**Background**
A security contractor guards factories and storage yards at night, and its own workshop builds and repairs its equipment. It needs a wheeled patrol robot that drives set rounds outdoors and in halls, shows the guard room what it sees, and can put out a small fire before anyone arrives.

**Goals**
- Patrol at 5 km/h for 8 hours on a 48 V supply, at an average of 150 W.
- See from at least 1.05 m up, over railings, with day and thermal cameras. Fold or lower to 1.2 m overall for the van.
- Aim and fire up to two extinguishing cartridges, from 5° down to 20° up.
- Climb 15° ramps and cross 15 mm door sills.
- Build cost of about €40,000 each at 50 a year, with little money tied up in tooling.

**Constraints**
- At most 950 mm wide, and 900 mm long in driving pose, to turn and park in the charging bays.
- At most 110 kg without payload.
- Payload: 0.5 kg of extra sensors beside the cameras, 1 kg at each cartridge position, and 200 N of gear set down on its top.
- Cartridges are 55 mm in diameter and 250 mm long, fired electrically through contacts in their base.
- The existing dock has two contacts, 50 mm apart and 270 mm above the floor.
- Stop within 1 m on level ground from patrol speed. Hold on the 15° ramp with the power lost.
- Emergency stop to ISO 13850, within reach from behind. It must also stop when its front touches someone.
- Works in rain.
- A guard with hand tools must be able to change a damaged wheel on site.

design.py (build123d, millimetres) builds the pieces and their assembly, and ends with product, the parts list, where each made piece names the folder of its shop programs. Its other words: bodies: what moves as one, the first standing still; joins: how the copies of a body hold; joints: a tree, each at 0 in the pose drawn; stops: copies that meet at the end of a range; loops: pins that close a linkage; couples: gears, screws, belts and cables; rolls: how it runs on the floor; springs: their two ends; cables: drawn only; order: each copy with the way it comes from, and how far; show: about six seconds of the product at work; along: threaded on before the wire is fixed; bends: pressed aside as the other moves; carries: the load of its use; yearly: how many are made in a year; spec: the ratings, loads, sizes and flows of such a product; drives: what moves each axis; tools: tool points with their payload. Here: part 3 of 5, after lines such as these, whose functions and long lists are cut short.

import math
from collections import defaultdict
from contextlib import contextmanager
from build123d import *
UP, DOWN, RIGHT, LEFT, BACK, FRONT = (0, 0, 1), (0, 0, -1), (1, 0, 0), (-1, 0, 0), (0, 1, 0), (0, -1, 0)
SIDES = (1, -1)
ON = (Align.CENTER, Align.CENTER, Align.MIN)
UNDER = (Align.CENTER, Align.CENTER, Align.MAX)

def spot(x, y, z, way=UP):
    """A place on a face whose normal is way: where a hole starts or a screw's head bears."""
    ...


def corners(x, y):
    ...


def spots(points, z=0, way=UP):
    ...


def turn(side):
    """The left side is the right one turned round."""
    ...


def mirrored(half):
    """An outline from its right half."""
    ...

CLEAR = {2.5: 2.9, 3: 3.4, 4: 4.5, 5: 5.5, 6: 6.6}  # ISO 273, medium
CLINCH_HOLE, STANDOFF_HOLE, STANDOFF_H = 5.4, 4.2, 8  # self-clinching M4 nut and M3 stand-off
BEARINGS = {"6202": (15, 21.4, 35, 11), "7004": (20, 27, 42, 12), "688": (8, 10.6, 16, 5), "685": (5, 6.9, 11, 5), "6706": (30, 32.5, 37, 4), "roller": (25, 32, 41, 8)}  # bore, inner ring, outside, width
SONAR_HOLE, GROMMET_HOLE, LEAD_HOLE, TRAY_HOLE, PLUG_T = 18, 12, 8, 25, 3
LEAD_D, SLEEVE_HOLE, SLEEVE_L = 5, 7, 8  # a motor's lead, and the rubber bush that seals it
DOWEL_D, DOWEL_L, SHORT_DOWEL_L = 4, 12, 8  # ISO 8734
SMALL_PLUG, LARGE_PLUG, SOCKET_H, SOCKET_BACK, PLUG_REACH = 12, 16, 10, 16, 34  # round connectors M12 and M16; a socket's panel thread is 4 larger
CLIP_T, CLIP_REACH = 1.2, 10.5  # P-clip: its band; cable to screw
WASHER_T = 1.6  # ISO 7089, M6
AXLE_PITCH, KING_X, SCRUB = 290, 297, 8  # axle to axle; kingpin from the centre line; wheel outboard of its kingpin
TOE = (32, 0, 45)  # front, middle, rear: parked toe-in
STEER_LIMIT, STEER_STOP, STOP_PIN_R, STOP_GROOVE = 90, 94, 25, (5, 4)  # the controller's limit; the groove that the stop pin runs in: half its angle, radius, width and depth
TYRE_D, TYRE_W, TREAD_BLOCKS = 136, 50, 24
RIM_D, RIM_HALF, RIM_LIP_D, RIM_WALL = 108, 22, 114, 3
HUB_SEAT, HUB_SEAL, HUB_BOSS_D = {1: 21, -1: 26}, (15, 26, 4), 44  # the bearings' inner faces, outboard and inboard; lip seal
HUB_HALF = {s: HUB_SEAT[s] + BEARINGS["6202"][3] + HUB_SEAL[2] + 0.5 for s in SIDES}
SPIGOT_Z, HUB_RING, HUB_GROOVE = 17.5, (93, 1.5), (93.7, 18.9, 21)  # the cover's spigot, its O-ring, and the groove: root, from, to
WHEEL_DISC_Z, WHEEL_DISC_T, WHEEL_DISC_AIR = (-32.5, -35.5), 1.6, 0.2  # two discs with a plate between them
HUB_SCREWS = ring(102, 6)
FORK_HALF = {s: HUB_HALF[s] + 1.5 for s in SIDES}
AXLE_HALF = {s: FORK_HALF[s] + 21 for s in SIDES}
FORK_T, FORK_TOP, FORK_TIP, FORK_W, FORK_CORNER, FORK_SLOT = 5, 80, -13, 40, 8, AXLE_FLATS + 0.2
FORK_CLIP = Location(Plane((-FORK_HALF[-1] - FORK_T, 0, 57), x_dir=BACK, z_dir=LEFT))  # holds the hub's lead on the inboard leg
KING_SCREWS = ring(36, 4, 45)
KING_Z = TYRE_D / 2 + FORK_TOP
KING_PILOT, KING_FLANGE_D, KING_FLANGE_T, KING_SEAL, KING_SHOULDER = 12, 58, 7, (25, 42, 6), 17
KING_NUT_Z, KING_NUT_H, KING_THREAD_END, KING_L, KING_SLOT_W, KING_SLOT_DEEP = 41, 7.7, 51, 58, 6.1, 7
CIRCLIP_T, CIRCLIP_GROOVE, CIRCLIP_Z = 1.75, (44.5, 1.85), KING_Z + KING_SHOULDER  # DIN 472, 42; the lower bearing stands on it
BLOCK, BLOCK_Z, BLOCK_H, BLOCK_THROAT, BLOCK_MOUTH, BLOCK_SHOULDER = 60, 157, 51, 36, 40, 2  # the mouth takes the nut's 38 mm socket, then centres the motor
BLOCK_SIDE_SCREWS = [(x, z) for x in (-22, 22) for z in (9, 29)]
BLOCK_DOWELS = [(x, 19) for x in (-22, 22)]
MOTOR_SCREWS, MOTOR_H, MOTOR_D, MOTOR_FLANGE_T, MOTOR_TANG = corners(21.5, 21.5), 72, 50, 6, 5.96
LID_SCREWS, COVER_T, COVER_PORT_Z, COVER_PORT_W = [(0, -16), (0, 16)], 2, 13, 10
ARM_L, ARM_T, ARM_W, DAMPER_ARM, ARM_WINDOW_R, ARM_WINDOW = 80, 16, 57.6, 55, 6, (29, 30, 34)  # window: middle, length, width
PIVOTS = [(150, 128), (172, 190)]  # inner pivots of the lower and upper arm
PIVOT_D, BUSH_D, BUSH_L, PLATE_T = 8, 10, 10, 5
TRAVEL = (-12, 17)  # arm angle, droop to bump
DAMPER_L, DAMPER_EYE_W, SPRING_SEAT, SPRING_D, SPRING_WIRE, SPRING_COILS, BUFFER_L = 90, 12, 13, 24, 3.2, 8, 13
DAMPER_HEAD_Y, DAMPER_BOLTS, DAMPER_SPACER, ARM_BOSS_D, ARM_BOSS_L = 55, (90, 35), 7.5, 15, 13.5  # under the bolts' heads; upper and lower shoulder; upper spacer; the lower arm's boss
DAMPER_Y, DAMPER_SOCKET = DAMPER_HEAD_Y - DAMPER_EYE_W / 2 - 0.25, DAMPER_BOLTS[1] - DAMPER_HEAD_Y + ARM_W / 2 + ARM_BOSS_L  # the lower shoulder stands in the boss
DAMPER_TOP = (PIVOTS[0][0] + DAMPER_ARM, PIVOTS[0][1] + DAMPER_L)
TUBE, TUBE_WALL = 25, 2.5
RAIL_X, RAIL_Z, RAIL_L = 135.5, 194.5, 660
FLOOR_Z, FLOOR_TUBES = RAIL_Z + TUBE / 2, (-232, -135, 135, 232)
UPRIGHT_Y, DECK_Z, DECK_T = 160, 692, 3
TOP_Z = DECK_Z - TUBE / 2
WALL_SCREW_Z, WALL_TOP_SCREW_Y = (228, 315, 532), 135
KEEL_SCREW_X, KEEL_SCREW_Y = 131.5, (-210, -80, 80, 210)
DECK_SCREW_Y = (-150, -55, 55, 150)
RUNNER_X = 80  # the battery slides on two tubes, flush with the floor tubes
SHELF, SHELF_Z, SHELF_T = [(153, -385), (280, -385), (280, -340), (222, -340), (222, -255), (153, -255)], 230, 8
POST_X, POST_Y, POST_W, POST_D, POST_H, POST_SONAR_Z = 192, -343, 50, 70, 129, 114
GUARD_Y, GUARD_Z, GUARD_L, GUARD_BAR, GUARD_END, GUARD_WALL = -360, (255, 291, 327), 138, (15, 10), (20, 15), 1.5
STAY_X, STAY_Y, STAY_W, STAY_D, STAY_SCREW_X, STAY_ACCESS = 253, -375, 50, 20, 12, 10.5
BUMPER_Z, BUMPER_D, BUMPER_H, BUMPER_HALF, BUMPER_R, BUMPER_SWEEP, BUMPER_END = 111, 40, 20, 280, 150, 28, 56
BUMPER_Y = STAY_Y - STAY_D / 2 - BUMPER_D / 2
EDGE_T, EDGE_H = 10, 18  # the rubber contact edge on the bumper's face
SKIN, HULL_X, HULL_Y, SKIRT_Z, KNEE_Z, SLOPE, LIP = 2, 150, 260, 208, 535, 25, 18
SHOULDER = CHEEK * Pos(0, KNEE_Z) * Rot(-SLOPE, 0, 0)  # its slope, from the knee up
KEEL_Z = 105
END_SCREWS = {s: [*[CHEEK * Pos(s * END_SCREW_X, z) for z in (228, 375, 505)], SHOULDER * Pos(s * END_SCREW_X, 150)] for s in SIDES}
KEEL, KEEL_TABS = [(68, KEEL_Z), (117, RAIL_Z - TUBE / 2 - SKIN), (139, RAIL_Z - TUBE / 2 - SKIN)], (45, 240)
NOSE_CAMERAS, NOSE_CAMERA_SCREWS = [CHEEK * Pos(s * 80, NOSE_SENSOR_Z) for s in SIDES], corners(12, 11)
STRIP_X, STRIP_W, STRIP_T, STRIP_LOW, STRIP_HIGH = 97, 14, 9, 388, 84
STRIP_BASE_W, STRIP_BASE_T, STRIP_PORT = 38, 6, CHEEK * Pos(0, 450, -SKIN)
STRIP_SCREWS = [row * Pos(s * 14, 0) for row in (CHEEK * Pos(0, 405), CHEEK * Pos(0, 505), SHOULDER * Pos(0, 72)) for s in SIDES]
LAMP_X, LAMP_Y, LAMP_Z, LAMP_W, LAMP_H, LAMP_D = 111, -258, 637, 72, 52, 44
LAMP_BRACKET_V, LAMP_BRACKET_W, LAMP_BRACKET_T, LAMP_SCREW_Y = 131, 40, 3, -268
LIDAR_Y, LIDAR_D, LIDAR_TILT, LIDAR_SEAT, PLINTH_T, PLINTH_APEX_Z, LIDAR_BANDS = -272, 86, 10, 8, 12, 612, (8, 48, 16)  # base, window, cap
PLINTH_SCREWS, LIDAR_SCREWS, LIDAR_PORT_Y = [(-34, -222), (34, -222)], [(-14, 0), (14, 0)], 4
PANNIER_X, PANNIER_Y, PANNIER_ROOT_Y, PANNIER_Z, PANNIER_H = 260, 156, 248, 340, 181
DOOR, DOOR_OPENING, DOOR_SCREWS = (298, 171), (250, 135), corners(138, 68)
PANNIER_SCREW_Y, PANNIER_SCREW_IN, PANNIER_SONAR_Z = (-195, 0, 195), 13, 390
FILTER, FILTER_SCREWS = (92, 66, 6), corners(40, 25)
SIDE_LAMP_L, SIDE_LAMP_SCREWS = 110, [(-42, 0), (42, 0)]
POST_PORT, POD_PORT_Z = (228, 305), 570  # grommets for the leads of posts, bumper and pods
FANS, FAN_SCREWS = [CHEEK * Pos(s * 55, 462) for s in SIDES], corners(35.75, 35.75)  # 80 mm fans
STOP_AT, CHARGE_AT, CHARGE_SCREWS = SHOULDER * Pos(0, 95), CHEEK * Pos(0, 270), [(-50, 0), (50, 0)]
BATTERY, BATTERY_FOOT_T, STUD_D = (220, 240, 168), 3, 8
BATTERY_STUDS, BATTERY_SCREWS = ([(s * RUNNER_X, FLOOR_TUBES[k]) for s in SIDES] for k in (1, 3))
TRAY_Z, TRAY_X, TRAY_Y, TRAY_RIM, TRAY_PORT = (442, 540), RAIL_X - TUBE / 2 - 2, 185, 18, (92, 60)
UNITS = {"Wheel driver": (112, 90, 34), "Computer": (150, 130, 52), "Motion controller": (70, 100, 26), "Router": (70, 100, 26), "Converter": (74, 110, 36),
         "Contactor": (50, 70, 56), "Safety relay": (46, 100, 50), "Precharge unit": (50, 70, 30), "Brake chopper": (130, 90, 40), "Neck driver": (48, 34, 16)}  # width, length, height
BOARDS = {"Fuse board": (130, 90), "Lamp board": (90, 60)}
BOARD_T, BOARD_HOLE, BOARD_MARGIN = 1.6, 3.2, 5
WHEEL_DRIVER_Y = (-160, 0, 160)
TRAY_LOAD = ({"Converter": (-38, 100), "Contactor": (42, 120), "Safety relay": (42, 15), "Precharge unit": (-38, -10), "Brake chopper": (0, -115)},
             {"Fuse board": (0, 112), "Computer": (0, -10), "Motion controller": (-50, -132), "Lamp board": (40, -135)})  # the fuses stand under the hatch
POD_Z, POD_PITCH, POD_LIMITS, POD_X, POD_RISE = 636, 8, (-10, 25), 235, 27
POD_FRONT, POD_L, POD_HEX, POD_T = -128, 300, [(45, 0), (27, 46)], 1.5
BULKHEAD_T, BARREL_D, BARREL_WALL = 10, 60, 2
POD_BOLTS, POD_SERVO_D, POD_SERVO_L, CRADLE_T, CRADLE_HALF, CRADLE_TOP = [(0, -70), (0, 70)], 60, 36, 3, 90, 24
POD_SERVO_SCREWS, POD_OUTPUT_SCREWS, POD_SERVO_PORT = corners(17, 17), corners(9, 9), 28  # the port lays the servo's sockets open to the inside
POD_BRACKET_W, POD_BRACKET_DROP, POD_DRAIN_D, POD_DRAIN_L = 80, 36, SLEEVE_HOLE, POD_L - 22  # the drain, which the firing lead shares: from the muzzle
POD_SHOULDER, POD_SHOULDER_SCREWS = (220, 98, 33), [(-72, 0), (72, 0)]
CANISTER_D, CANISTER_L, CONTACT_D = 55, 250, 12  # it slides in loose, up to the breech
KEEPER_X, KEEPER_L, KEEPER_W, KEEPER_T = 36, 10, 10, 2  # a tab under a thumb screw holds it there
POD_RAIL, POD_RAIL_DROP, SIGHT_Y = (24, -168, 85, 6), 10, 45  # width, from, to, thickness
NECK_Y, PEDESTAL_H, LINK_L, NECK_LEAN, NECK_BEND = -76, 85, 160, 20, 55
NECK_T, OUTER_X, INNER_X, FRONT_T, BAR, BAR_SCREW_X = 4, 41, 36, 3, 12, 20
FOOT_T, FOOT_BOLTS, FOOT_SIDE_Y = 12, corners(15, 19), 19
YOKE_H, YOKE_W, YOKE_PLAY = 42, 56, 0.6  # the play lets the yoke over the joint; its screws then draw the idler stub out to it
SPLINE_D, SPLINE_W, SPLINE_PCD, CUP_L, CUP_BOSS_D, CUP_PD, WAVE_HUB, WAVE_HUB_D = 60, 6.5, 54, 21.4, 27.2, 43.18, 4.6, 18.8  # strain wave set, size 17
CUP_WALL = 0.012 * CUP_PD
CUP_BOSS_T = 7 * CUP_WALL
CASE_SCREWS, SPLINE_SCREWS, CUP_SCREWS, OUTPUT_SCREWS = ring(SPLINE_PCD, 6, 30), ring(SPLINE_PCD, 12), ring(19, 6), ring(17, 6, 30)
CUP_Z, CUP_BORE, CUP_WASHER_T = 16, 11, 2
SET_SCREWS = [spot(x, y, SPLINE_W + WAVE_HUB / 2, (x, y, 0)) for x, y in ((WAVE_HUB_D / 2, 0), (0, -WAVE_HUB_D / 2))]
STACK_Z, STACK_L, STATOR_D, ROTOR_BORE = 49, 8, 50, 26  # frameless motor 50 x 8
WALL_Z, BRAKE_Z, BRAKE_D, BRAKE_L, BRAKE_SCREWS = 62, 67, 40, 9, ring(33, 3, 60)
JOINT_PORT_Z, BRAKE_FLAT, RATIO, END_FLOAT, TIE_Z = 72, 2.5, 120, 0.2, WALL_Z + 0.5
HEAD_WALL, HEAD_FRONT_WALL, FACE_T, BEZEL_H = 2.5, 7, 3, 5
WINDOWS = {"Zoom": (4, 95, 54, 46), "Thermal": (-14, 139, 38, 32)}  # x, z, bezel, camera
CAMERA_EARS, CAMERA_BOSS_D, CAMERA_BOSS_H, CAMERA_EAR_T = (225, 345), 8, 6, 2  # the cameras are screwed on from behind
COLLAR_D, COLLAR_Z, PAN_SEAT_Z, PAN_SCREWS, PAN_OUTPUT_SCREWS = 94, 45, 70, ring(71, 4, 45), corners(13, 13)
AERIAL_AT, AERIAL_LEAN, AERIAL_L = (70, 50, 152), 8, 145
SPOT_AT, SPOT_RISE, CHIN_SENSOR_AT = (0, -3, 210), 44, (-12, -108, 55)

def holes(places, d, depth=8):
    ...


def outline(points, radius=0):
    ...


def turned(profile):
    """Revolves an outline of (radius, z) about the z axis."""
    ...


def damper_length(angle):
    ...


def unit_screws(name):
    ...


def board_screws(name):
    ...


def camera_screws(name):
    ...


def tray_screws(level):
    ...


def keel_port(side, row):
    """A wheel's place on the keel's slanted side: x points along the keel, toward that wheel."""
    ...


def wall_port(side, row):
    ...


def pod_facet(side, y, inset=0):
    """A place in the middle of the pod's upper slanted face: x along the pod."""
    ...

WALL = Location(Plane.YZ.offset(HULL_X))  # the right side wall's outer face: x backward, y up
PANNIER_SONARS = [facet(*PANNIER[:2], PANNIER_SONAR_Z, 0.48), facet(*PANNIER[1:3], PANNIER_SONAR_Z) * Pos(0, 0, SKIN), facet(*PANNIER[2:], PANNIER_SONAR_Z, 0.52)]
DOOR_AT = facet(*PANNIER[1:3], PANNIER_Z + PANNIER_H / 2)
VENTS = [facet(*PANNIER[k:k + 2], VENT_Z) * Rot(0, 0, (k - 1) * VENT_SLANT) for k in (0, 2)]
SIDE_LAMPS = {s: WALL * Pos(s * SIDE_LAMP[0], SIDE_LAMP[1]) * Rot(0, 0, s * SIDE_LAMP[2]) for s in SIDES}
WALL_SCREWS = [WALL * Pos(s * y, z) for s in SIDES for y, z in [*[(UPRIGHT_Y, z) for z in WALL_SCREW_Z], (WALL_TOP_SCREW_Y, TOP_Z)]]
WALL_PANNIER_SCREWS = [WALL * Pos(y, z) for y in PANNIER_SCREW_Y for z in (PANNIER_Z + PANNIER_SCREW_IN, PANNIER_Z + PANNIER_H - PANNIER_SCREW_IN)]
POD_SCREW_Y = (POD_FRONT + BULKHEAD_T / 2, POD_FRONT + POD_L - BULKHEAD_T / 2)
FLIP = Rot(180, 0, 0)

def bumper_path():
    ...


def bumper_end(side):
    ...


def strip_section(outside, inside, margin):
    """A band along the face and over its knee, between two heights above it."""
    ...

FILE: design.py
def make_steering_motor_shaft():
    with BuildPart() as shaft:
        with Locations((0, 0, -1.5)):
            Cylinder(7, 12.4, align=ON)
            Box(MOTOR_TANG, 12, KING_SLOT_DEEP, align=UNDER)
    return shaft.part


def damper_eye(z):
    with Locations((0, 0, z)):
        Cylinder(7.5, DAMPER_EYE_W, rotation=(90, 0, 0))
        Cylinder(PIVOT_D / 2 + 0.02, DAMPER_EYE_W, rotation=(90, 0, 0), mode=Mode.SUBTRACT)


def make_damper_body():
    top, low = -32 + DAMPER_L - damper_length(TRAVEL[1]), -36 + DAMPER_L - damper_length(TRAVEL[0])
    with BuildPart() as body:
        turned([(0, -6), (5, -6), (5, 3 - SPRING_SEAT), (SPRING_D / 2, 3 - SPRING_SEAT), (SPRING_D / 2, -SPRING_SEAT), (7.5, -SPRING_SEAT), (7.5, -52), (3.05, -52), (3.05, low), (6, low), (6, top), (0, top)])
        damper_eye(0)
    return body.part


def make_damper_rod():
    seat = SPRING_SEAT - DAMPER_L
    with BuildPart() as rod:
        turned([(0, 6 - DAMPER_L), (5, 6 - DAMPER_L), (5, seat - 3), (SPRING_D / 2, seat - 3), (SPRING_D / 2, seat), (3, seat), (3, -36), (5.95, -36), (5.95, -32), (0, -32)])
        damper_eye(-DAMPER_L)
    return rod.part


def make_damper_buffer():
    with BuildPart() as buffer:
        turned([(3, 0), (7, 0), (7, BUFFER_L - 5), (5.5, BUFFER_L), (3, BUFFER_L)])
    return buffer.part


def make_damper_spring():
    """As it sits under the robot's weight, its ends ground flat."""
    length, r = DAMPER_L - 2 * SPRING_SEAT, (SPRING_D - SPRING_WIRE) / 2
    path = Helix(length / SPRING_COILS, length, r)
    with BuildPart() as spring:
        with BuildSketch(Plane(path @ 0, z_dir=path % 0)):
            Circle(SPRING_WIRE / 2)
        sweep(path=path, is_frenet=True)
        Box(2 * SPRING_D, 2 * SPRING_D, length, align=ON, mode=Mode.INTERSECT)
    return spring.part


# Bought units of the hull and pods

def make_sonar():
    with BuildPart() as sonar:
        turned([(0, -16), (SONAR_HOLE / 2 - 1, -16), (SONAR_HOLE / 2 - 0.1, -14), (SONAR_HOLE / 2 - 0.1, 0), (11.5, 0), (10.5, 2), (0, 2)])
    return sonar.part


def make_nose_camera():
    with BuildPart() as camera:
        Box(32, 30, 16, align=UNDER)
        Cylinder(7.8, SKIN + 2, align=ON)
        holes([spot(0, 0, SKIN + 2)], 10, 1)
        holes(spots(NOSE_CAMERA_SCREWS), 3)
    return camera.part


def make_light_strip():
    tip = (SHOULDER * Pos(0, STRIP_HIGH, -SKIN)).position
    with BuildPart() as strip:
        extrude(Plane.YZ * strip_section(STRIP_T, -SKIN - 1, 0), STRIP_W / 2, both=True)
        split(bisect_by=Plane.XY.offset(tip.Z), keep=Keep.BOTTOM)
        extrude(Plane.YZ * strip_section(-SKIN, -SKIN - STRIP_BASE_T, 6), STRIP_BASE_W / 2, both=True)
        with Locations((0, SKIN - HULL_Y, KNEE_Z)):  # clear of the panel's bend
            with GridLocations(STRIP_BASE_W + STRIP_W, 1, 2, 1):
                Box(STRIP_BASE_W, 3, 6, mode=Mode.SUBTRACT)
        holes([p * Pos(0, 0, -SKIN) for p in STRIP_SCREWS], 3, STRIP_BASE_T)
    return strip.part


def make_vent_filter():
    with BuildPart() as frame:
        Box(*FILTER, align=UNDER)
        with GridLocations(4, 1, 16, 1):
            Box(2.5, FILTER[1] - 8, FILTER[2], align=UNDER, mode=Mode.SUBTRACT)
        holes(spots(FILTER_SCREWS), 3)
    return frame.part

def make_contact_edge():
    with BuildPart() as edge:
        with BuildLine() as path:
            FilletPolyline(*bumper_path(), radius=BUMPER_R)
        with BuildSketch(Plane(bumper_end(-1))) as section:
            with Locations((-(BUMPER_D + EDGE_T) / 2, 0)):
                Rectangle(EDGE_T, EDGE_H)
            fillet(section.vertices().group_by(Axis.X)[0], 4)
        sweep(path=path.wire())
    return edge.part


def make_work_lamp():
    with BuildPart() as lamp:
        with BuildSketch(Plane.XZ):
            with Locations((0, LAMP_H / 2)):
                RectangleRounded(LAMP_W, LAMP_H, 8)
        extrude(amount=LAMP_D / 2, both=True)
        with Locations((0, -LAMP_D / 2, LAMP_H / 2)):
            Box(LAMP_W - 14, 8, LAMP_H - 12, mode=Mode.SUBTRACT)
        with Locations(*[(x, LAMP_D / 2, LAMP_H / 2) for x in (-24, -16, -8, 8, 16, 24)]):
            Box(4, 24, LAMP_H, mode=Mode.SUBTRACT)
        holes([spot(0, LAMP_SCREW_Y - LAMP_Y, 0, DOWN)], 5, 10)
    return lamp.part


def make_work_lamp_lens():
    front = Location(Plane.XZ.offset(LAMP_D / 2 - 0.5)) * Pos(0, LAMP_H / 2)
    with BuildPart() as lens:
        with Locations(front):
            Box(LAMP_W - 14, LAMP_H - 12, 3.5, align=UNDER)
            with GridLocations(18.5, 19, 3, 2):
                Cone(3, 8.5, 2.5, align=UNDER, mode=Mode.SUBTRACT)
    return lens.part


def make_side_lamp():
    with BuildPart() as lamp:
        with BuildSketch():
            RectangleRounded(SIDE_LAMP_L, 30, 6)
        extrude(amount=16)
        with Locations((0, 0, 16)):
            Box(SIDE_LAMP_L - 14, 22, 3, align=UNDER, mode=Mode.SUBTRACT)
        holes(spots(SIDE_LAMP_SCREWS, 0, DOWN), 3)
    return lamp.part


def make_side_lamp_lens():
    with BuildPart() as lens:
        with Locations((0, 0, 13)):
            Box(SIDE_LAMP_L - 14, 22, 3, align=ON)
            with GridLocations(12, 1, 8, 1):
                Box(7, 22, 6, align=ON)
    return lens.part


def make_lidar_base():
    with BuildPart() as base:
        Cylinder(LIDAR_D / 2, LIDAR_BANDS[0], align=ON)
        holes(spots(LIDAR_SCREWS, 0, DOWN), 4, 7.5)
    return base.part


def make_lidar_window():
    with BuildPart() as window:
        with Locations((0, 0, LIDAR_BANDS[0])):
            Cylinder(LIDAR_D / 2 - 1, LIDAR_BANDS[1], align=ON)
    return window.part


def make_lidar_cap():
    with BuildPart() as cap:
        with Locations((0, 0, sum(LIDAR_BANDS[:2]))):
            Cylinder(LIDAR_D / 2, LIDAR_BANDS[2], align=ON)
        fillet(cap.edges().sort_by(Axis.Z)[-1], 3)
    return cap.part


def make_speaker():
    with BuildPart() as speaker:
        with BuildSketch():
            RectangleRounded(64, 26, 5)
        extrude(amount=14)
    return speaker.part


def make_button(d, cap, high):
    """A panel button's operator, its threaded neck toward -z."""
    with BuildPart() as button:
        turned([(0, -18), (d / 2, -18), (d / 2, 0), (d / 2 + 3, 0), (d / 2 + 3, high / 2), (cap / 2, high / 2 + 1), (cap / 2, 0.8 * high), (cap / 3, high), (0, high)])
    return button.part


def make_contact_block(d, length):
    with BuildPart() as block:
        Cylinder(d / 2 + 4, length, align=ON)
        holes([spot(0, 0, 0, DOWN)], d, 18)
    return block.part


def make_fan():
    with BuildPart() as fan:
        with BuildSketch():
            RectangleRounded(80, 80, 4)
            Circle(38, mode=Mode.SUBTRACT)
            Circle(16)
            with PolarLocations(27, 7):
                Rectangle(26, 3, rotation=20)
        extrude(amount=25)
        holes(spots(FAN_SCREWS, 25), 4, 25)
    return fan.part


def make_charge_contacts():
    with BuildPart() as block:
        Box(120, 40, 14, align=ON)
        with GridLocations(50, 1, 2, 1):
            Box(34, 26, 16, align=ON)
        holes(spots(CHARGE_SCREWS, 0, DOWN), 4, 10)
    return block.part


def make_battery():
    front, rear = FLOOR_TUBES[1] - 11, FLOOR_TUBES[3] + 11
    with BuildPart() as pack:
        Box(*BATTERY, align=ON)
        fillet(pack.edges().filter_by(Axis.Z), 6)
        with BuildSketch():  # its foot; two open slots run under the studs
            add(outline(mirrored([(BATTERY[0] / 2 - 10, front), (BATTERY[0] / 2 - 10, rear)]), 3))
            with Locations(*[(x, y - 10) for x, y in BATTERY_STUDS]):
                SlotCenterToCenter(20, STUD_D + 0.6, rotation=90, mode=Mode.SUBTRACT)
        extrude(amount=BATTERY_FOOT_T)
        holes(spots(BATTERY_SCREWS, BATTERY_FOOT_T), CLEAR[5])
        with Locations((0, BATTERY[1] / 2, BATTERY[2] - 40)):  # power and data sockets
            Box(70, 16, 24)
        with BuildSketch(Plane.XY.offset(BATTERY[2] / 2 - 20)):  # handle
            with Locations((0, BATTERY[1] / 2)):
                RectangleRounded(120, 84, 14)
                Rectangle(100, 64, mode=Mode.SUBTRACT)
        extrude(amount=12)
    return pack.part


def make_unit(name):
    """A cased electronic unit, screwed on from below, with cooling ribs and a row of sockets at each side."""
    w, l, h = UNITS[name]
    with BuildPart() as case:
        Box(w - 4, l, h, align=ON)
        with Locations((0, 0, h / 2)):
            Box(w, 0.7 * l, h / 3)
        with Locations((0, 0, h)):
            with GridLocations(9, 1, int(w / 9) - 1, 1):
                Box(4, l, h / 8, align=UNDER, mode=Mode.SUBTRACT)
        holes(spots(unit_screws(name), 0, DOWN), 3)
    return case.part


def make_pod_servo():
    with BuildPart() as servo:
        Cylinder(POD_SERVO_D / 2, POD_SERVO_L - 2, align=ON)
        holes([spot(0, 0, POD_SERVO_L - 2)], 36.1, 8)
        holes(spots(POD_SERVO_SCREWS, 0, DOWN), 4)
    return servo.part


def make_pod_servo_output():
    with BuildPart() as output:
        with Locations((0, 0, POD_SERVO_L)):
            Cylinder(18, 9.95, align=UNDER)
        holes(spots(POD_OUTPUT_SCREWS, POD_SERVO_L), 3)
    return output.part


def make_canister():
    r = CANISTER_D / 2
    with BuildPart() as can:
        turned([(0, -CANISTER_L), (r - 2, -CANISTER_L), (r, 2 - CANISTER_L), (r, -1), (r - 1, 0), (19, 0), (15, 6), (15, 16), (19, 20), (19, 24), (0, 24)])  # two fingers draw it by its waist
    return can.part


def make_firing_contact():
    with BuildPart() as contact:
        turned([(0, 0), (CONTACT_D / 2, 0), (CONTACT_D / 2, -BULKHEAD_T), (CONTACT_D / 2 + 2, -BULKHEAD_T), (CONTACT_D / 2 + 2, -BULKHEAD_T - 4), (0, -BULKHEAD_T - 4)])
    return contact.part


def make_o_ring(bore, cord):
    with BuildPart() as seal:
        Torus((bore + cord) / 2, cord / 2)
    return seal.part


def make_canister_nozzle():
    with BuildPart() as nozzle:
        turned([(0, 24), (13, 24), (13, 62), (9, 70), (4, 70), (4, 60), (0, 60)])
    return nozzle.part


# Bought units of the neck joints

def make_circular_spline():
    with BuildPart() as spline:
        Cylinder(SPLINE_D / 2, SPLINE_W, align=ON)
        chamfer(spline.edges().filter_by(GeomType.CIRCLE), 0.6)
        Hole(0.501 * CUP_PD)
        holes(spots(SPLINE_SCREWS, SPLINE_W), 3.5)
    return spline.part


def make_flexspline():
    r, t, boss, low = 0.4965 * CUP_PD, CUP_WALL, CUP_BOSS_D / 2, -CUP_L
    with BuildPart() as cup:
        turned([(CUP_BORE / 2, low), (boss, low), (boss, low + t / 2), (r - 4 * t, low + t / 2), (r - t / 2, low + 4 * t), (r - t / 2, -t), (r, 0), (r, SPLINE_W), (r - 1.5 * t, SPLINE_W),
                (r - 1.5 * t, low + 4.5 * t), (r - 4.5 * t, low + 1.5 * t), (boss, low + 1.5 * t), (boss, low + CUP_BOSS_T), (CUP_BORE / 2, low + CUP_BOSS_T)])
        holes(spots(CUP_SCREWS, low + CUP_BOSS_T), 3.5)
    return cup.part


def make_wave_generator():
    ball, track = 0.07 * CUP_PD, 0.41 * CUP_PD
    with BuildPart() as plug:
        Cylinder(0.475 * CUP_PD, SPLINE_W - 0.3, align=ON)
        with BuildSketch(Plane.XY.offset(SPLINE_W)):  # the gap between the races
            Circle(track + 0.4 * ball)
            Circle(track - 0.4 * ball, mode=Mode.SUBTRACT)
        extrude(amount=-SPLINE_W / 2, mode=Mode.SUBTRACT)
        with Locations((0, 0, SPLINE_W / 2)):
            with PolarLocations(track, 23):
                Sphere(ball / 2)
        Cylinder(WAVE_HUB_D / 2, SPLINE_W + WAVE_HUB, align=ON)
        Hole(4)
        holes(SET_SCREWS, 3, WAVE_HUB_D / 2)
    return plug.part


def make_set_screw():
    with BuildPart() as screw:
        turned([(0, -5), (1.15, -5), (1.5, -4.65), (1.5, 0), (0.8, 0), (0.8, -2), (0, -2)])
    return screw.part


def make_joint_stator():
    r, end = STATOR_D / 2, STACK_Z + STACK_L
    with BuildPart() as stator:
        turned([(17.5, STACK_Z - 4), (r - 1.6, STACK_Z - 4), (r - 1.6, STACK_Z), (r, STACK_Z), (r, end), (r - 1.6, end), (r - 1.6, end + 4), (17.5, end + 4)])
    return stator.part


def make_brake():
    r, end = BRAKE_D / 2, BRAKE_Z + BRAKE_L
    with BuildPart() as brake:
        turned([(6.5, BRAKE_Z), (r, BRAKE_Z), (r, end), (5.2, end), (5.2, BRAKE_Z + 3.6), (13.2, BRAKE_Z + 3.6), (13.2, BRAKE_Z + 1.9), (6.5, BRAKE_Z + 1.9)])
        holes(spots(BRAKE_SCREWS, end), 2.7, BRAKE_L)
        holes(spots(BRAKE_SCREWS, end), 5, 3)
    return brake.part


def make_brake_disc():
    with BuildPart() as disc:
        turned([(3, BRAKE_Z), (5, BRAKE_Z), (5, BRAKE_Z + 2), (13, BRAKE_Z + 2), (13, BRAKE_Z + 3.5), (5, BRAKE_Z + 3.5), (5, BRAKE_Z + 7), (3, BRAKE_Z + 7)])
        with Locations((BRAKE_FLAT + 0.02, 0, BRAKE_Z)):
            Box(1, 4, 7, align=(Align.MIN, Align.CENTER, Align.MIN))
    return disc.part


# Bought units of the head

def make_pan_servo():
    with BuildPart() as servo:
        turned([(7, PAN_SEAT_Z), (40, PAN_SEAT_Z), (40, PAN_SEAT_Z - 4), (30, PAN_SEAT_Z - 4), (30, YOKE_H + 4), (23.05, YOKE_H + 4), (23.05, YOKE_H + 12), (7, YOKE_H + 12)])
        holes(spots(PAN_SCREWS, PAN_SEAT_Z), CLEAR[3])
    return servo.part


def make_pan_servo_output():
    with BuildPart() as output:
        turned([(7, YOKE_H), (23, YOKE_H), (23, YOKE_H + 11.95), (7, YOKE_H + 11.95)])
        holes(spots(PAN_OUTPUT_SCREWS, YOKE_H, DOWN), 3)
    return output.part


def make_camera(name, length):
    d = WINDOWS[name][3]
    with BuildPart() as camera:
        Cylinder(d / 2, length, align=UNDER)
        Cylinder(d / 2 - 7.7, FACE_T + 1.5, align=ON)
        holes([spot(0, 0, FACE_T + 1.5)], d - 20, 1.5)
        with BuildSketch(Plane.XY.offset(-CAMERA_BOSS_H)):
            for x, y in camera_screws(name):
                SlotCenterPoint((x / 2, y / 2), (x, y), CAMERA_BOSS_D)
        extrude(amount=-CAMERA_EAR_T)
        holes(spots(camera_screws(name), -CAMERA_BOSS_H), CLEAR[3])
    return camera.part


def make_disc(d, t):
    with BuildPart() as disc:
        Cylinder(d / 2, t, align=UNDER)
    return disc.part


def make_lens_cap(d, deep, high):
    """A round lamp or sensor that sits in a pocket and ends in a dome."""
    with BuildPart() as cap:
        with Locations((0, 0, -deep)):
            Cylinder(d / 2, deep + high, align=ON)
        fillet(cap.edges().sort_by(Axis.Z)[-1], high - 0.1)
    return cap.part


def make_aerial():
    with BuildPart() as aerial:
        turned([(0, -7), (3, -7), (3, 0), (5.5, 0), (5.5, 22), (4.5, 26), (3.5, AERIAL_L - 2), (2, AERIAL_L), (0, AERIAL_L)])
    return aerial.part


def make_gas_sensor():
    with BuildPart() as sensor:
        turned([(0, -13), (2.3, -13), (2.3, -7), (3, -7), (3, 0), (8, 0), (10, 3), (10, 15), (7, 19), (0, 19)])
    return sensor.part


def make_spotlight():
    axis = Location(Plane.XZ) * Pos(0, SPOT_RISE)
    with BuildPart() as lamp:
        turned([(0, -7), (3, -7), (3, 0), (11, 0), (11, 5), (6, 8), (6, SPOT_RISE - 15), (0, SPOT_RISE - 15)])
        with Locations(axis):
            Cylinder(20, 50)
            with PolarLocations(29.5, 6):  # the cage: six bars, on struts, between two hexagonal hoops
                Box(3, 3, 46)
            with PolarLocations(24, 6):
                Box(11, 3, 4)
        with BuildSketch(*[Plane(axis * Pos(0, 0, z)) for z in (-24, 21)]):
            RegularPolygon(32, 6)
            RegularPolygon(28, 6, mode=Mode.SUBTRACT)
        extrude(amount=3)
        holes([axis * Pos(0, 0, 25)], 32, 3)
    return lamp.part


# Where each copy stands, what it moves with, and the order in which it goes in

PLACES, BODIES, JOINS, ORDER = defaultdict(list), defaultdict(list, frame=[]), [], [[]]
JOINTS, LOOPS, STOPS, SPRINGS, BENDS, COUPLES, DRIVES, WHEELS, TOOLS = [], [], [], [], [], [], [], [], []
HERE = Location()


def at(place, *point):
    return tuple(round(v, 3) for v in (place * Pos(*point)).position)


def toward(place, way=UP):
    return tuple(round(v, 6) + 0 for v in (place * Pos(*way)).position - place.position)


def copy(piece, place, body):
    PLACES[piece].append(place)
    BODIES[body].append(f"{piece}-{len(PLACES[piece])}")
    return BODIES[body][-1]


def put(piece, places, body="frame", way=UP, travel=40, **joins):
    """Copies of one piece; each comes in along its own way. joins: kind=the copies that each is joined to."""
    names, steps = [], defaultdict(list)
    for place in places if isinstance(places, list) else [places]:
        names.append(copy(piece, place, body))
        steps[toward(place, way)].append(names[-1])
        JOINS.extend([names[-1], other, kind] for kind, others in joins.items() for other in ([others] if isinstance(others, str) else others))
    ORDER[-1].extend({"put": step, "from": direction, "travel": travel} for direction, step in steps.items())
    return names if isinstance(places, list) else names[0]


def unit(parts, way, travel=40):
    """The parts of one bought unit, as (piece, place, body), in one step."""
    names = [copy(*part) for part in parts]
    ORDER[-1].append({"put": names, "from": toward(parts[0][1], way), "travel": travel})
    return names


@contextmanager
def group(name, way, travel):
    ORDER.append([])
    yield
    steps = ORDER.pop()
    ORDER[-1].extend([{"group": name, "steps": steps}, {"put": [f"@{name}"], "from": way, "travel": travel}])


def screws(size, frame, places, body="frame"):
    return put(size, [frame * p for p in places], body, travel=int(size.split("x")[-1]) + 4)


def bearing(size, place, way, housing, housing_body, shaft_body, travel=40):
    name = "Roller bearing" if size == "roller" else f"Bearing {size}"
    outer, inner = unit([(f"{name} outer ring", place, housing_body), (f"{name} inner ring", place, shaft_body)], way, travel)
    JOINS.append([outer, housing, "press"])
    return inner


def clinch(frame, places, t, sheet, body="frame"):
    """Press nuts on the far side of the sheet from these places."""
    put("Clinch nut", [frame * p * Pos(0, 0, -t) * FLIP for p in places], body, travel=5, press=sheet)


def rivet_nuts(d, places, tube):
    put(f"Rivet nut M{d}", places, travel=15, crimp=tube)


def behind(places, t):
    return [p * Pos(0, 0, -t) * FLIP for p in places]


def fit_sockets(d, places, t):
    put(f"Socket M{d}", places, travel=20)
    put(f"Socket nut M{d + 4}", behind(places, t), travel=20)


def hinge(name, on, moves, place, axis, limits=None, **more):
    JOINTS.append({"name": name, "type": "hinge", "on": on, "moves": moves, "at": at(place), "axis": axis, **({"range": limits} if limits else {}), **more})


CORNERS = [(f"{row} {'right' if side > 0 else 'left'}", side, k, Pos(0, (k - 1) * AXLE_PITCH) * turn(side)) for k, row in enumerate(("front", "middle", "rear")) for side in SIDES]
CHEEKS = [Location(Plane.XZ.offset(BLOCK / 2)), Location(Plane.XZ.offset(-BLOCK / 2 - PLATE_T))]  # the two plates of a hanger or knuckle
BASE = Pos(0, NECK_Y, DECK_Z + DECK_T + PEDESTAL_H)
LOWER = BASE * Rot(-NECK_LEAN, 0, 0)
ELBOW = LOWER * Pos(0, 0, LINK_L)
UPPER = ELBOW * Rot(NECK_BEND, 0, 0)
WRIST = UPPER * Pos(0, 0, LINK_L)
HEAD = WRIST * Rot(NECK_LEAN - NECK_BEND, 0, 0)
UPPER_CASES = UPPER * Rot(60, 0, 0), WRIST * Rot(-60, 0, 0)  # turned by one screw, so that their leads run inside the link
JOINT = Location(Plane((OUTER_X, 0, 0), x_dir=BACK, z_dir=LEFT))
PODS = Pos(0, 0, POD_Z) * Rot(-POD_PITCH, 0, 0)


def steered(side, row, module):
    return module * Pos(KING_X, 0) * Rot(0, 0, -side * TOE[row])


def build_frame():
    rails = {s: put("Rail", turn(s) * Pos(RAIL_X, 0, RAIL_Z)) for s in SIDES}
    shelves = {}
    for _, side, row, module in CORNERS:
        hangers = put("Hanger", [module * c for c in CHEEKS], way=RIGHT, travel=60, weld=rails[side])
        if row == 0:
            shelf = put("Shelf", Pos(0, 0, SHELF_Z) if side > 0 else Pos(0, 0, SHELF_Z + SHELF_T) * Rot(0, 180, 0), way=(0, 0, side), weld=hangers)
            shelves[side] = shelf
            put("Bumper stay", Pos(side * STAY_X, STAY_Y, BUMPER_Z), way=DOWN, weld=shelf)
            post = put("Sensor post", Pos(side * POST_X, POST_Y, SHELF_Z + SHELF_T), weld=shelf)
            put("Post cap", Pos(side * POST_X, POST_Y, SHELF_Z + SHELF_T + POST_H), weld=post)
            bars = put("Guard bar", [Pos(side * (POST_X + (POST_W + GUARD_L) / 2), GUARD_Y, z) for z in GUARD_Z], way=(side, 0, 0), weld=post)
            put("Guard end", Pos(side * (POST_X + GUARD_L + (POST_W + GUARD_END[0]) / 2), GUARD_Y, GUARD_Z[1]), way=(side, 0, 0), weld=bars)
    floors = put("Floor tube", [Pos(0, y, RAIL_Z + TUBE) for y in FLOOR_TUBES], weld=list(rails.values()))
    put("Runner", [Pos(s * RUNNER_X, 0, FLOOR_Z + TUBE - GUARD_END[1] / 2) for s in SIDES], weld=floors[1:3])
    uprights, tops = {}, {}
    for s in SIDES:
        uprights[s] = put("Upright", [turn(s) * Pos(RAIL_X, b * UPRIGHT_Y, FLOOR_Z) for b in SIDES], weld=rails[s])
        tops[s] = put("Top rail", turn(s) * Pos(RAIL_X, 0, TOP_Z), weld=uprights[s])
        put("Ledge", [turn(s) * Pos(0, 0, z - SKIN - PLATE_T / 2) * end for z, end in zip(TRAY_Z, (HERE, FLIP))], way=LEFT, travel=20, weld=uprights[s])
        put("Pod bracket", turn(s) * WALL * Pos(0, POD_Z, -SKIN - PLATE_T), weld=tops[s])  # welded on the inside only
    necks = put("Neck tube", [Pos(0, NECK_Y + y, TOP_Z) for x, y in FOOT_BOLTS if x > 0], weld=list(tops.values()))
    for points, tube in zip((BATTERY_STUDS, BATTERY_SCREWS), floors[1::2]):
        rivet_nuts(5, spots(points, FLOOR_Z + TUBE), tube)
    for s, tube in zip(SIDES, necks):
        rivet_nuts(5, [spot(x, NECK_Y + y, DECK_Z) for x, y in FOOT_BOLTS if s * y > 0], tube)
    for s in SIDES:
        outer = RAIL_X + TUBE / 2
        rivet_nuts(4, [turn(s) * spot(KEEL_SCREW_X, y, RAIL_Z - TUBE / 2, DOWN) for y in KEEL_SCREW_Y], rails[s])
        for b, tube in zip(SIDES, uprights[s]):
            rivet_nuts(4, [turn(s) * spot(outer, b * UPRIGHT_Y, z, RIGHT) for z in WALL_SCREW_Z], tube)
        rivet_nuts(4, [turn(s) * spot(RAIL_X, y, DECK_Z) for y in DECK_SCREW_Y] + [turn(s) * spot(outer, b * WALL_TOP_SCREW_Y, TOP_Z, RIGHT) for b in SIDES], tops[s])
        put("Rail plug", [spot(s * RAIL_X, b * RAIL_L / 2, RAIL_Z, (0, b, 0)) for b in SIDES], travel=20, press=rails[s])
    put("Sonar", [spot(s * POST_X, POST_Y - POST_D / 2, SHELF_Z + SHELF_T + POST_SONAR_Z, FRONT) for s in SIDES], travel=20)
    JOINS.extend([f"Sonar-{k}", f"Sensor post-{k}", "glue"] for k in (1, 2))
    for k, s in enumerate(SIDES, 1):
        put("Lead grommet", spot(s * POST_X, POST_Y + POST_D / 2, SHELF_Z + SHELF_T + POST_SONAR_Z, BACK), travel=8, snap=f"Sensor post-{k}")
        put("Lead sleeve", spot(s * STAY_X, STAY_Y, SHELF_Z + SHELF_T), travel=10, press=shelves[s])


def build_bumper():
    place = Pos(0, BUMPER_Y, BUMPER_Z)
    with group("bumper", FRONT, 40):
        bumper = put("Bumper", place)
        put("Bumper plug", [place * bumper_end(s) for s in SIDES], travel=20, press=bumper)
        seats = [place * spot(a * STAY_X + b * STAY_SCREW_X, BUMPER_D / 2, 0, BACK) for a, b in corners(1, 1)]
        rivet_nuts(5, seats, bumper)
        for y, way in ((-BUMPER_D / 2, FRONT), (BUMPER_D / 2 + TUBE_WALL + 1, BACK)):  # the rear ones reach on through the stays' walls
            put("Lead sleeve", [place * spot(s * STAY_X, y, 0, way) for s in SIDES], travel=10, press=bumper)
        put("Contact edge", place, way=FRONT, travel=15, glue=bumper)
    put("Button screw M5x16", [p * Pos(0, 0, TUBE_WALL) for p in seats], travel=40)


def build_hub(tag, hub):
    wheel, fork = f"{tag} wheel", f"{tag} fork"
    shell = put("Hub shell", hub, wheel)
    tyre = put("Tyre", hub, wheel, travel=60, glue=shell)
    rings = [bearing("6202", hub * FLIP * Pos(0, 0, HUB_SEAT[-1]), DOWN, shell, wheel, fork, 65)]
    magnets = put("Magnet ring", hub, wheel, travel=50, glue=shell)
    with group(f"{tag} stator", toward(hub), 100):
        axle = put("Axle", hub, fork)
        stator, *_ = unit([(part, hub, fork) for part in ("Hub stator", "Hub windings", "Hall board")], UP, 85)
        brake, *_ = unit([("Wheel brake", hub, fork), *[("Wheel brake disc", hub * Pos(0, 0, z), wheel) for z in WHEEL_DISC_Z]], DOWN, 60)  # the discs float on the shell's hexagon
        put("Lead sleeve", hub * spot(0, 0, -AXLE_HALF[-1], DOWN), fork, travel=10, press=axle)
    with group(f"{tag} hub cover", toward(hub), 50):
        cover = put("Hub cover", hub, wheel)
        rings.append(bearing("6202", hub * Pos(0, 0, HUB_SEAT[1]), DOWN, cover, wheel, fork))
        put("Cover ring", hub * Pos(0, 0, sum(HUB_GROOVE[1:]) / 2), wheel, DOWN, 10, snap=cover)
    screws("Cap screw M3x10", hub, spots(HUB_SCREWS, RIM_HALF + RIM_WALL), wheel)
    for s, seat in zip(SIDES, (cover, shell)):
        put("Hub seal", hub * spot(0, 0, s * HUB_HALF[s], (0, 0, -s)), wheel, DOWN, 30, press=seat)
    JOINS.extend([part, axle, "press"] for part in (stator, brake, *rings))
    WHEELS.append([wheel, tyre])
    DRIVES.append({"joint": wheel, "by": [stator, magnets], "rated": 5.5, "peak": 12, "speed": 1410, "brake": True})


def build_corner(tag, side, row, module):
    lower, upper, knuckle, fork, damper, rod = (f"{tag} {part}" for part in ("lower arm", "upper arm", "knuckle", "fork", "damper", "damper rod"))
    block, king = module * Pos(KING_X, 0, BLOCK_Z), steered(side, row, module)
    axle = king * Pos(SCRUB, 0, TYRE_D / 2)
    hub, motor, outward = axle * Location(Plane.YZ), block * Pos(0, 0, BLOCK_H), (side, 0, 0)
    ahead = (0, -side, 0)

    def lock_nuts(places, body):
        put("Pivot washer", places, body, travel=14)
        put("Pivot nut", [p * Pos(0, 0, WASHER_T) for p in places], body, travel=14)

    def pivots(dx, body):
        put("Pivot screw", [module * spot(x + dx, side * (BLOCK / 2 + PLATE_T), z, (0, side, 0)) for x, z in PIVOTS], body, travel=85)
        lock_nuts([module * spot(x + dx, -side * (BLOCK / 2 + PLATE_T), z, ahead) for x, z in PIVOTS], body)

    for (x, z), body, piece in zip(PIVOTS, (lower, upper), ("Lower arm", "Arm")):
        with group(body, outward, 80):
            arm = put(piece, module * Pos(x, 0, z) * (HERE if side > 0 else FLIP), body)
            put("Pivot bush", [module * spot(x + dx, s * ARM_W / 2, z, (0, s, 0)) for s in SIDES for dx in (0, ARM_L)], body, travel=12, press=arm)
    pivots(0, "frame")
    with group(f"{tag} module", outward, 70):
        housing = put("Steering housing", block, knuckle)
        rings = [bearing("7004", king * Pos(0, 0, KING_Z + KING_SHOULDER + k * BEARINGS["7004"][3]), DOWN, housing, knuckle, fork) for k in (1, 0)]
        put("Kingpin circlip", module * Pos(KING_X, 0, CIRCLIP_Z), knuckle, DOWN, 15, snap=housing)
        put("Kingpin seal", block, knuckle, DOWN, 15, press=housing)
        with group(fork, DOWN, 55):
            kingpin = put("Kingpin", king * Pos(0, 0, KING_Z), fork)
            put("Fork", axle, fork, DOWN, 15)
            screws("Button screw M5x12", king, spots(KING_SCREWS, KING_Z - FORK_T, DOWN), fork)
            put("Dowel", king * Pos(STOP_PIN_R, 0, KING_Z + DOWEL_L), fork, travel=12, press=kingpin)
        JOINS.extend([r, kingpin, "press"] for r in rings)
        put("Kingpin nut", king * Pos(0, 0, KING_Z + KING_NUT_Z), fork, travel=25)
        drive = unit([("Steering motor", motor, knuckle), ("Steering motor shaft", king * Pos(0, 0, BLOCK_Z + BLOCK_H), fork)], UP, 15)
        screws("Cap screw M4x14", motor, spots(MOTOR_SCREWS, MOTOR_FLANGE_T), knuckle)
        put("Steering cover", motor, knuckle, travel=MOTOR_H + 5)
        put("Steering lid", motor * Pos(0, 0, MOTOR_H), knuckle)
        screws("Button screw M4x8", motor, spots(LID_SCREWS, MOTOR_H + COVER_T), knuckle)
        with group(f"{tag} hub", DOWN, 90):
            build_hub(tag, hub)
        put("Axle nut", [hub * spot(0, 0, s * (FORK_HALF[s] + FORK_T), (0, 0, s)) for s in SIDES], fork, travel=20)
        put("Lead clip", axle * FORK_CLIP, fork, travel=10)
        screws("Button screw M4x8", axle * FORK_CLIP, [spot(CLIP_REACH, 0, 2 * CLIP_T)], fork)
        put("Dowel", [block * spot(x, s * (BLOCK / 2 + PLATE_T), z, (0, s, 0)) for s in SIDES for x, z in BLOCK_DOWELS], knuckle, travel=12, press=housing)
        for cheek, way in zip(CHEEKS, (UP, DOWN)):
            put("Knuckle plate", module * cheek, knuckle, way, 15)
        screws("Button screw M5x14", block, [spot(x, s * (BLOCK / 2 + PLATE_T), z, (0, s, 0)) for s in SIDES for x, z in BLOCK_SIDE_SCREWS], knuckle)
    pivots(ARM_L, knuckle)

    top = module * Pos(DAMPER_TOP[0], -side * DAMPER_Y, DAMPER_TOP[1])
    put("Upper damper spacer", module * spot(DAMPER_TOP[0], -side * (BLOCK / 2 + PLATE_T), DAMPER_TOP[1], ahead), travel=15)
    seat = top * Pos(0, 0, SPRING_SEAT - DAMPER_L)
    case, piston, spring, buffer = unit([("Damper body", top, damper), ("Damper rod", top, rod), ("Damper spring", seat, damper), ("Damper buffer", seat, rod)], ahead, 28)
    for drop, body, which, length in zip((0, DAMPER_L), ("frame", lower), ("Upper", "Lower"), DAMPER_BOLTS):
        put(f"{which} damper bolt", module * spot(DAMPER_TOP[0], -side * DAMPER_HEAD_Y, DAMPER_TOP[1] - drop, ahead), body, travel=length + 13)
    lock_nuts([module * spot(DAMPER_TOP[0], side * (BLOCK / 2 + PLATE_T), DAMPER_TOP[1], (0, side, 0))], "frame")
    put(f"Plug M{LARGE_PLUG}", keel_port(side, row), travel=10)
    put(f"Plug M{SMALL_PLUG}", wall_port(side, row), travel=10)

    axis, (low, high) = (0, -side, 0), (module * Pos(x, 0, z) for x, z in PIVOTS)
    hinge(f"{tag} suspension", "frame", lower, low, axis, TRAVEL)
    hinge(upper, "frame", upper, high, axis)
    hinge(knuckle, lower, knuckle, low * Pos(ARM_L, 0), axis)
    hinge(damper, "frame", damper, top, axis)
    JOINTS.append({"name": rod, "type": "slide", "on": damper, "moves": rod, "at": at(top), "axis": UP})
    hinge(f"{tag} steering", knuckle, fork, block, UP, (side * TOE[row] - STEER_LIMIT, side * TOE[row] + STEER_LIMIT))
    hinge(f"{tag} wheel", fork, f"{tag} wheel", hub, toward(hub, (0, 0, side)))
    LOOPS.extend([{"between": [upper, knuckle], "at": at(high, ARM_L, 0, 0), "axis": axis}, {"between": [rod, lower], "at": at(top, 0, 0, -DAMPER_L), "axis": axis}])
    STOPS.extend({"joint": f"{tag} suspension", "at": end, "between": [piston, case]} for end in TRAVEL)
    SPRINGS.append({"copy": spring, "from": [rod, at(top, 0, 0, SPRING_SEAT - DAMPER_L)], "to": [damper, at(top, 0, 0, -SPRING_SEAT)]})
    BENDS.append([buffer, case])
    DRIVES.append({"joint": f"{tag} steering", "by": drive, "rated": 10, "peak": 20, "speed": 90})


def mount(name, place, t, body="frame"):
    put(name, place, body)
    screws("Button screw M3x8", place, spots(unit_screws(name), -t, DOWN), body)


def stand_offs(name, place, sheet, body="frame"):
    put("Board stand-off", [place * p for p in spots(board_screws(name), -SKIN)], body, DOWN, 12, press=sheet)


def mount_board(name, place, body="frame"):
    put(name, place * Pos(0, 0, STANDOFF_H - SKIN), body, travel=20)
    screws("Button screw M3x6", place, spots(board_screws(name), STANDOFF_H - SKIN + BOARD_T), body)


def build_electrics():
    with group("keel", DOWN, 120):
        put("Keel", HERE)
        fit_sockets(LARGE_PLUG, [keel_port(side, row) for _, side, row, _ in CORNERS], SKIN)
        for y in WHEEL_DRIVER_Y:
            mount("Wheel driver", Pos(0, y, KEEL_Z + SKIN), SKIN)
    screws("Button screw M4x14", HERE, [spot(s * KEEL_SCREW_X, y, KEEL[1][1], DOWN) for s in SIDES for y in KEEL_SCREW_Y])
    floor = Pos(0, 0, FLOOR_Z + TUBE)
    put("Battery stud", [floor * p for p in spots(BATTERY_STUDS)], travel=20)
    put("Battery", floor, way=BACK, travel=420)
    screws("Button screw M5x16", floor, spots(BATTERY_SCREWS, BATTERY_FOOT_T))
    for level, (name, z) in enumerate(zip(("Power tray", "Computer tray"), TRAY_Z)):
        with group(name.lower(), BACK, 380):
            sheet = put(name, Pos(0, 0, z))
            put("Tray grommet", spots(corners(*TRAY_PORT), z), travel=8, snap=sheet)
            for part, (x, y) in TRAY_LOAD[level].items():
                if part in BOARDS:
                    stand_offs(part, Pos(x, y, z), sheet)
                    mount_board(part, Pos(x, y, z))
                else:
                    mount(part, Pos(x, y, z), SKIN)
        ORDER[-1][-1] = {"put": [f"@{name.lower()}"], "path": [(0, 0, 6), (0, 380, 0)]}  # in from behind, and down on its ledges
        screws("Button screw M4x8", HERE, spots(tray_screws(level), z))

def build_flank(side, name):
    frame = turn(side)
    with group(f"{name} flank", (side, 0, 0), 240):
        wall = put("Side wall", frame)
        clinch(HERE, [r * p for r, s in ((HERE, side), (turn(-1), -side)) for p in END_SCREWS[s]], 2 * SKIN, wall)
        fit_sockets(SMALL_PLUG, [wall_port(side, row) for row in range(3)], SKIN)
        for piece, y in (("Wall grommet", -POST_PORT[0]), ("Blind grommet", POST_PORT[0])):
            put(piece, frame * WALL * Pos(side * y, POST_PORT[1]), travel=8, snap=wall)
        put("Lead grommet", frame * WALL * Pos(0, POD_PORT_Z), travel=8, snap=wall)
        unused = frame * SIDE_LAMPS[-side]  # the holes for a lamp on the other side
        put("Lamp port plug", unused, travel=8, snap=wall)
        put("Lamp hole plug", [unused * Pos(*p) for p in SIDE_LAMP_SCREWS], travel=8, snap=wall)
        with group(f"{name} pannier", (side, 0, 0), 20):
            shell = put("Pannier wall", frame)
            clinch(frame * DOOR_AT, spots(DOOR_SCREWS), SKIN, shell)
            for which, deck in (("top", frame * Pos(0, 0, PANNIER_Z + PANNIER_H)), ("floor", frame * Pos(0, 0, PANNIER_Z) * FLIP)):
                with group(f"{name} pannier {which}", toward(deck), 30):
                    clinch(deck, [spot(HULL_X, y, -PANNIER_SCREW_IN, LEFT) for y in PANNIER_SCREW_Y], SKIN, put("Pannier plate", deck, weld=shell))
            put("Sonar", [frame * p for p in PANNIER_SONARS[::2]], travel=20, glue=shell)
            for vent in VENTS:
                put("Vent filter", frame * vent * Pos(0, 0, -SKIN), way=DOWN, travel=10)
                screws("Button screw M3x8", frame * vent, spots(FILTER_SCREWS))
            with group(f"{name} door", (side, 0, 0), 25):
                put("Sonar", frame * PANNIER_SONARS[1], travel=20, glue=put("Pannier door", frame * DOOR_AT))
            screws("Button screw M4x8", frame * DOOR_AT, spots(DOOR_SCREWS, SKIN))
        screws("Button screw M4x8", frame, behind(WALL_PANNIER_SCREWS, SKIN))
        lamp = frame * SIDE_LAMPS[side]
        unit([("Side lamp", lamp, "frame"), ("Side lamp lens", lamp, "frame")], UP)
        screws("Button screw M3x8", lamp, spots(SIDE_LAMP_SCREWS, -SKIN, DOWN))
        seat = frame * WALL * Pos(0, POD_Z)
        with group(f"{name} shoulder", (side, 0, 0), 20):
            cover = put("Pod shoulder", seat)
            put("Insert M4", [seat * p for p in spots(POD_SHOULDER_SCREWS, 0, DOWN)], travel=10, press=cover)
        screws("Button screw M4x8", seat, spots(POD_SHOULDER_SCREWS, -SKIN, DOWN))
    ORDER[-1][-1] = {"put": [f"@{name} flank"], "path": [(side * 2.6, 0, 0), (0, 0, 30), (side * 240, 0, 0)]}  # lowered in behind the hangers
    screws("Button screw M4x14", frame, WALL_SCREWS)


def build_pod(side, name):
    body, seat, swing = f"{name} pod", turn(side) * WALL * Pos(0, POD_Z), PODS * turn(side)
    axis = PODS * Pos(side * POD_X, 0, POD_RISE)
    floor, muzzle = -POD_HEX[1][1] - CRADLE_T, axis * spot(0, POD_FRONT, 0, FRONT)
    with group(body, (side, 0, 0), 60):
        drive = unit([("Pod servo", seat, "frame"), ("Pod servo output", swing * WALL, body)], UP)
        put("Cradle", swing, body, RIGHT)
        screws("Button screw M3x8", swing * WALL, spots(POD_OUTPUT_SCREWS, POD_SERVO_L + CRADLE_T), body)
        with group(f"{body} shell", toward(axis), 40):
            barrel = put("Barrel", muzzle * FLIP, body)
            for y, way in zip(POD_SCREW_Y, (FRONT, BACK)):
                put("Bulkhead", axis * Pos(0, y) * Rot(0, 180 if side > 0 else 0, 0), body, way, 20, glue=barrel)
            breech = put("Breech", muzzle * Pos(0, 0, -CANISTER_L), body, DOWN, 60, glue=barrel)
            put("Firing contact", muzzle * Pos(0, 0, -CANISTER_L), body, DOWN, 60, glue=breech)
            put("Barrel plug", muzzle * Pos(0, 0, -POD_L) * FLIP, body, travel=20, press=barrel)
            put("Lead sleeve", muzzle * spot(BARREL_D / 2 - BARREL_WALL + SLEEVE_L, 0, -POD_DRAIN_L, RIGHT), body, travel=10, press=barrel)
            with group(f"{body} tray", toward(axis, DOWN), 50):
                under = axis * Rot(0, 180, 0)
                half = put("Pod tray", under, body)
                clinch(under, spots(POD_BOLTS, POD_HEX[1][1]), POD_T, half, body)
                put("Lead sleeve", under * spot(0, POD_FRONT + POD_DRAIN_L, POD_HEX[1][1] - POD_T + SLEEVE_L), body, travel=10, press=half)
            with group(f"{body} lid", toward(axis), 50):
                lid = put("Pod lid", axis, body)
                put("Sight", axis * Pos(-POD_T / 2, SIGHT_Y, POD_HEX[1][1]) * Location(Plane.YZ), body, BACK, weld=lid)
            screws("Button screw M3x8", axis, [Rot(0, a, 0) * pod_facet(s, y) for a in (0, 180) for s in SIDES for y in POD_SCREW_Y], body)
        put("Rail spacer", [axis * p for p in spots(POD_BOLTS, floor, DOWN)], body, travel=10)
        put("Pod rail", axis * Pos(0, 0, floor - POD_RAIL_DROP - POD_RAIL[3]), body, DOWN, 10)
        screws("Button screw M4x25", axis, spots(POD_BOLTS, floor - POD_RAIL_DROP - POD_RAIL[3], DOWN), body)
    inside = screws("Button screw M4x14", seat, spots(POD_SERVO_SCREWS, -SKIN - PLATE_T, DOWN))
    ORDER[-1][-1] = {"put": inside, "path": [(-side * 60, 0, 0), (0, 0, 120)]}  # through the open top
    if side < 0:  # only this pod is loaded
        unit([("Canister", muzzle, body), ("Canister nozzle", muzzle, body)], UP, CANISTER_L + 10)
        keeper = axis * Pos(KEEPER_X, POD_FRONT) * Location(Plane.XZ)
        put("Keeper", keeper, body, travel=10)
        put("Thumb screw", keeper * Pos(0, 0, KEEPER_T), body, travel=14)
    hinge(body, "frame", body, seat, LEFT, [limit - POD_PITCH for limit in POD_LIMITS])
    DRIVES.append({"joint": body, "by": drive, "rated": 6, "peak": 15, "speed": 30})
    TOOLS.append({"on": barrel, "at": at(axis, 0, POD_FRONT + POD_L / 2, 0), "payload_kg": 1})


def button(name, place, t):
    put(name, place, travel=25)
    put(f"{name} contacts", place * Pos(0, 0, -t) * FLIP, travel=20)
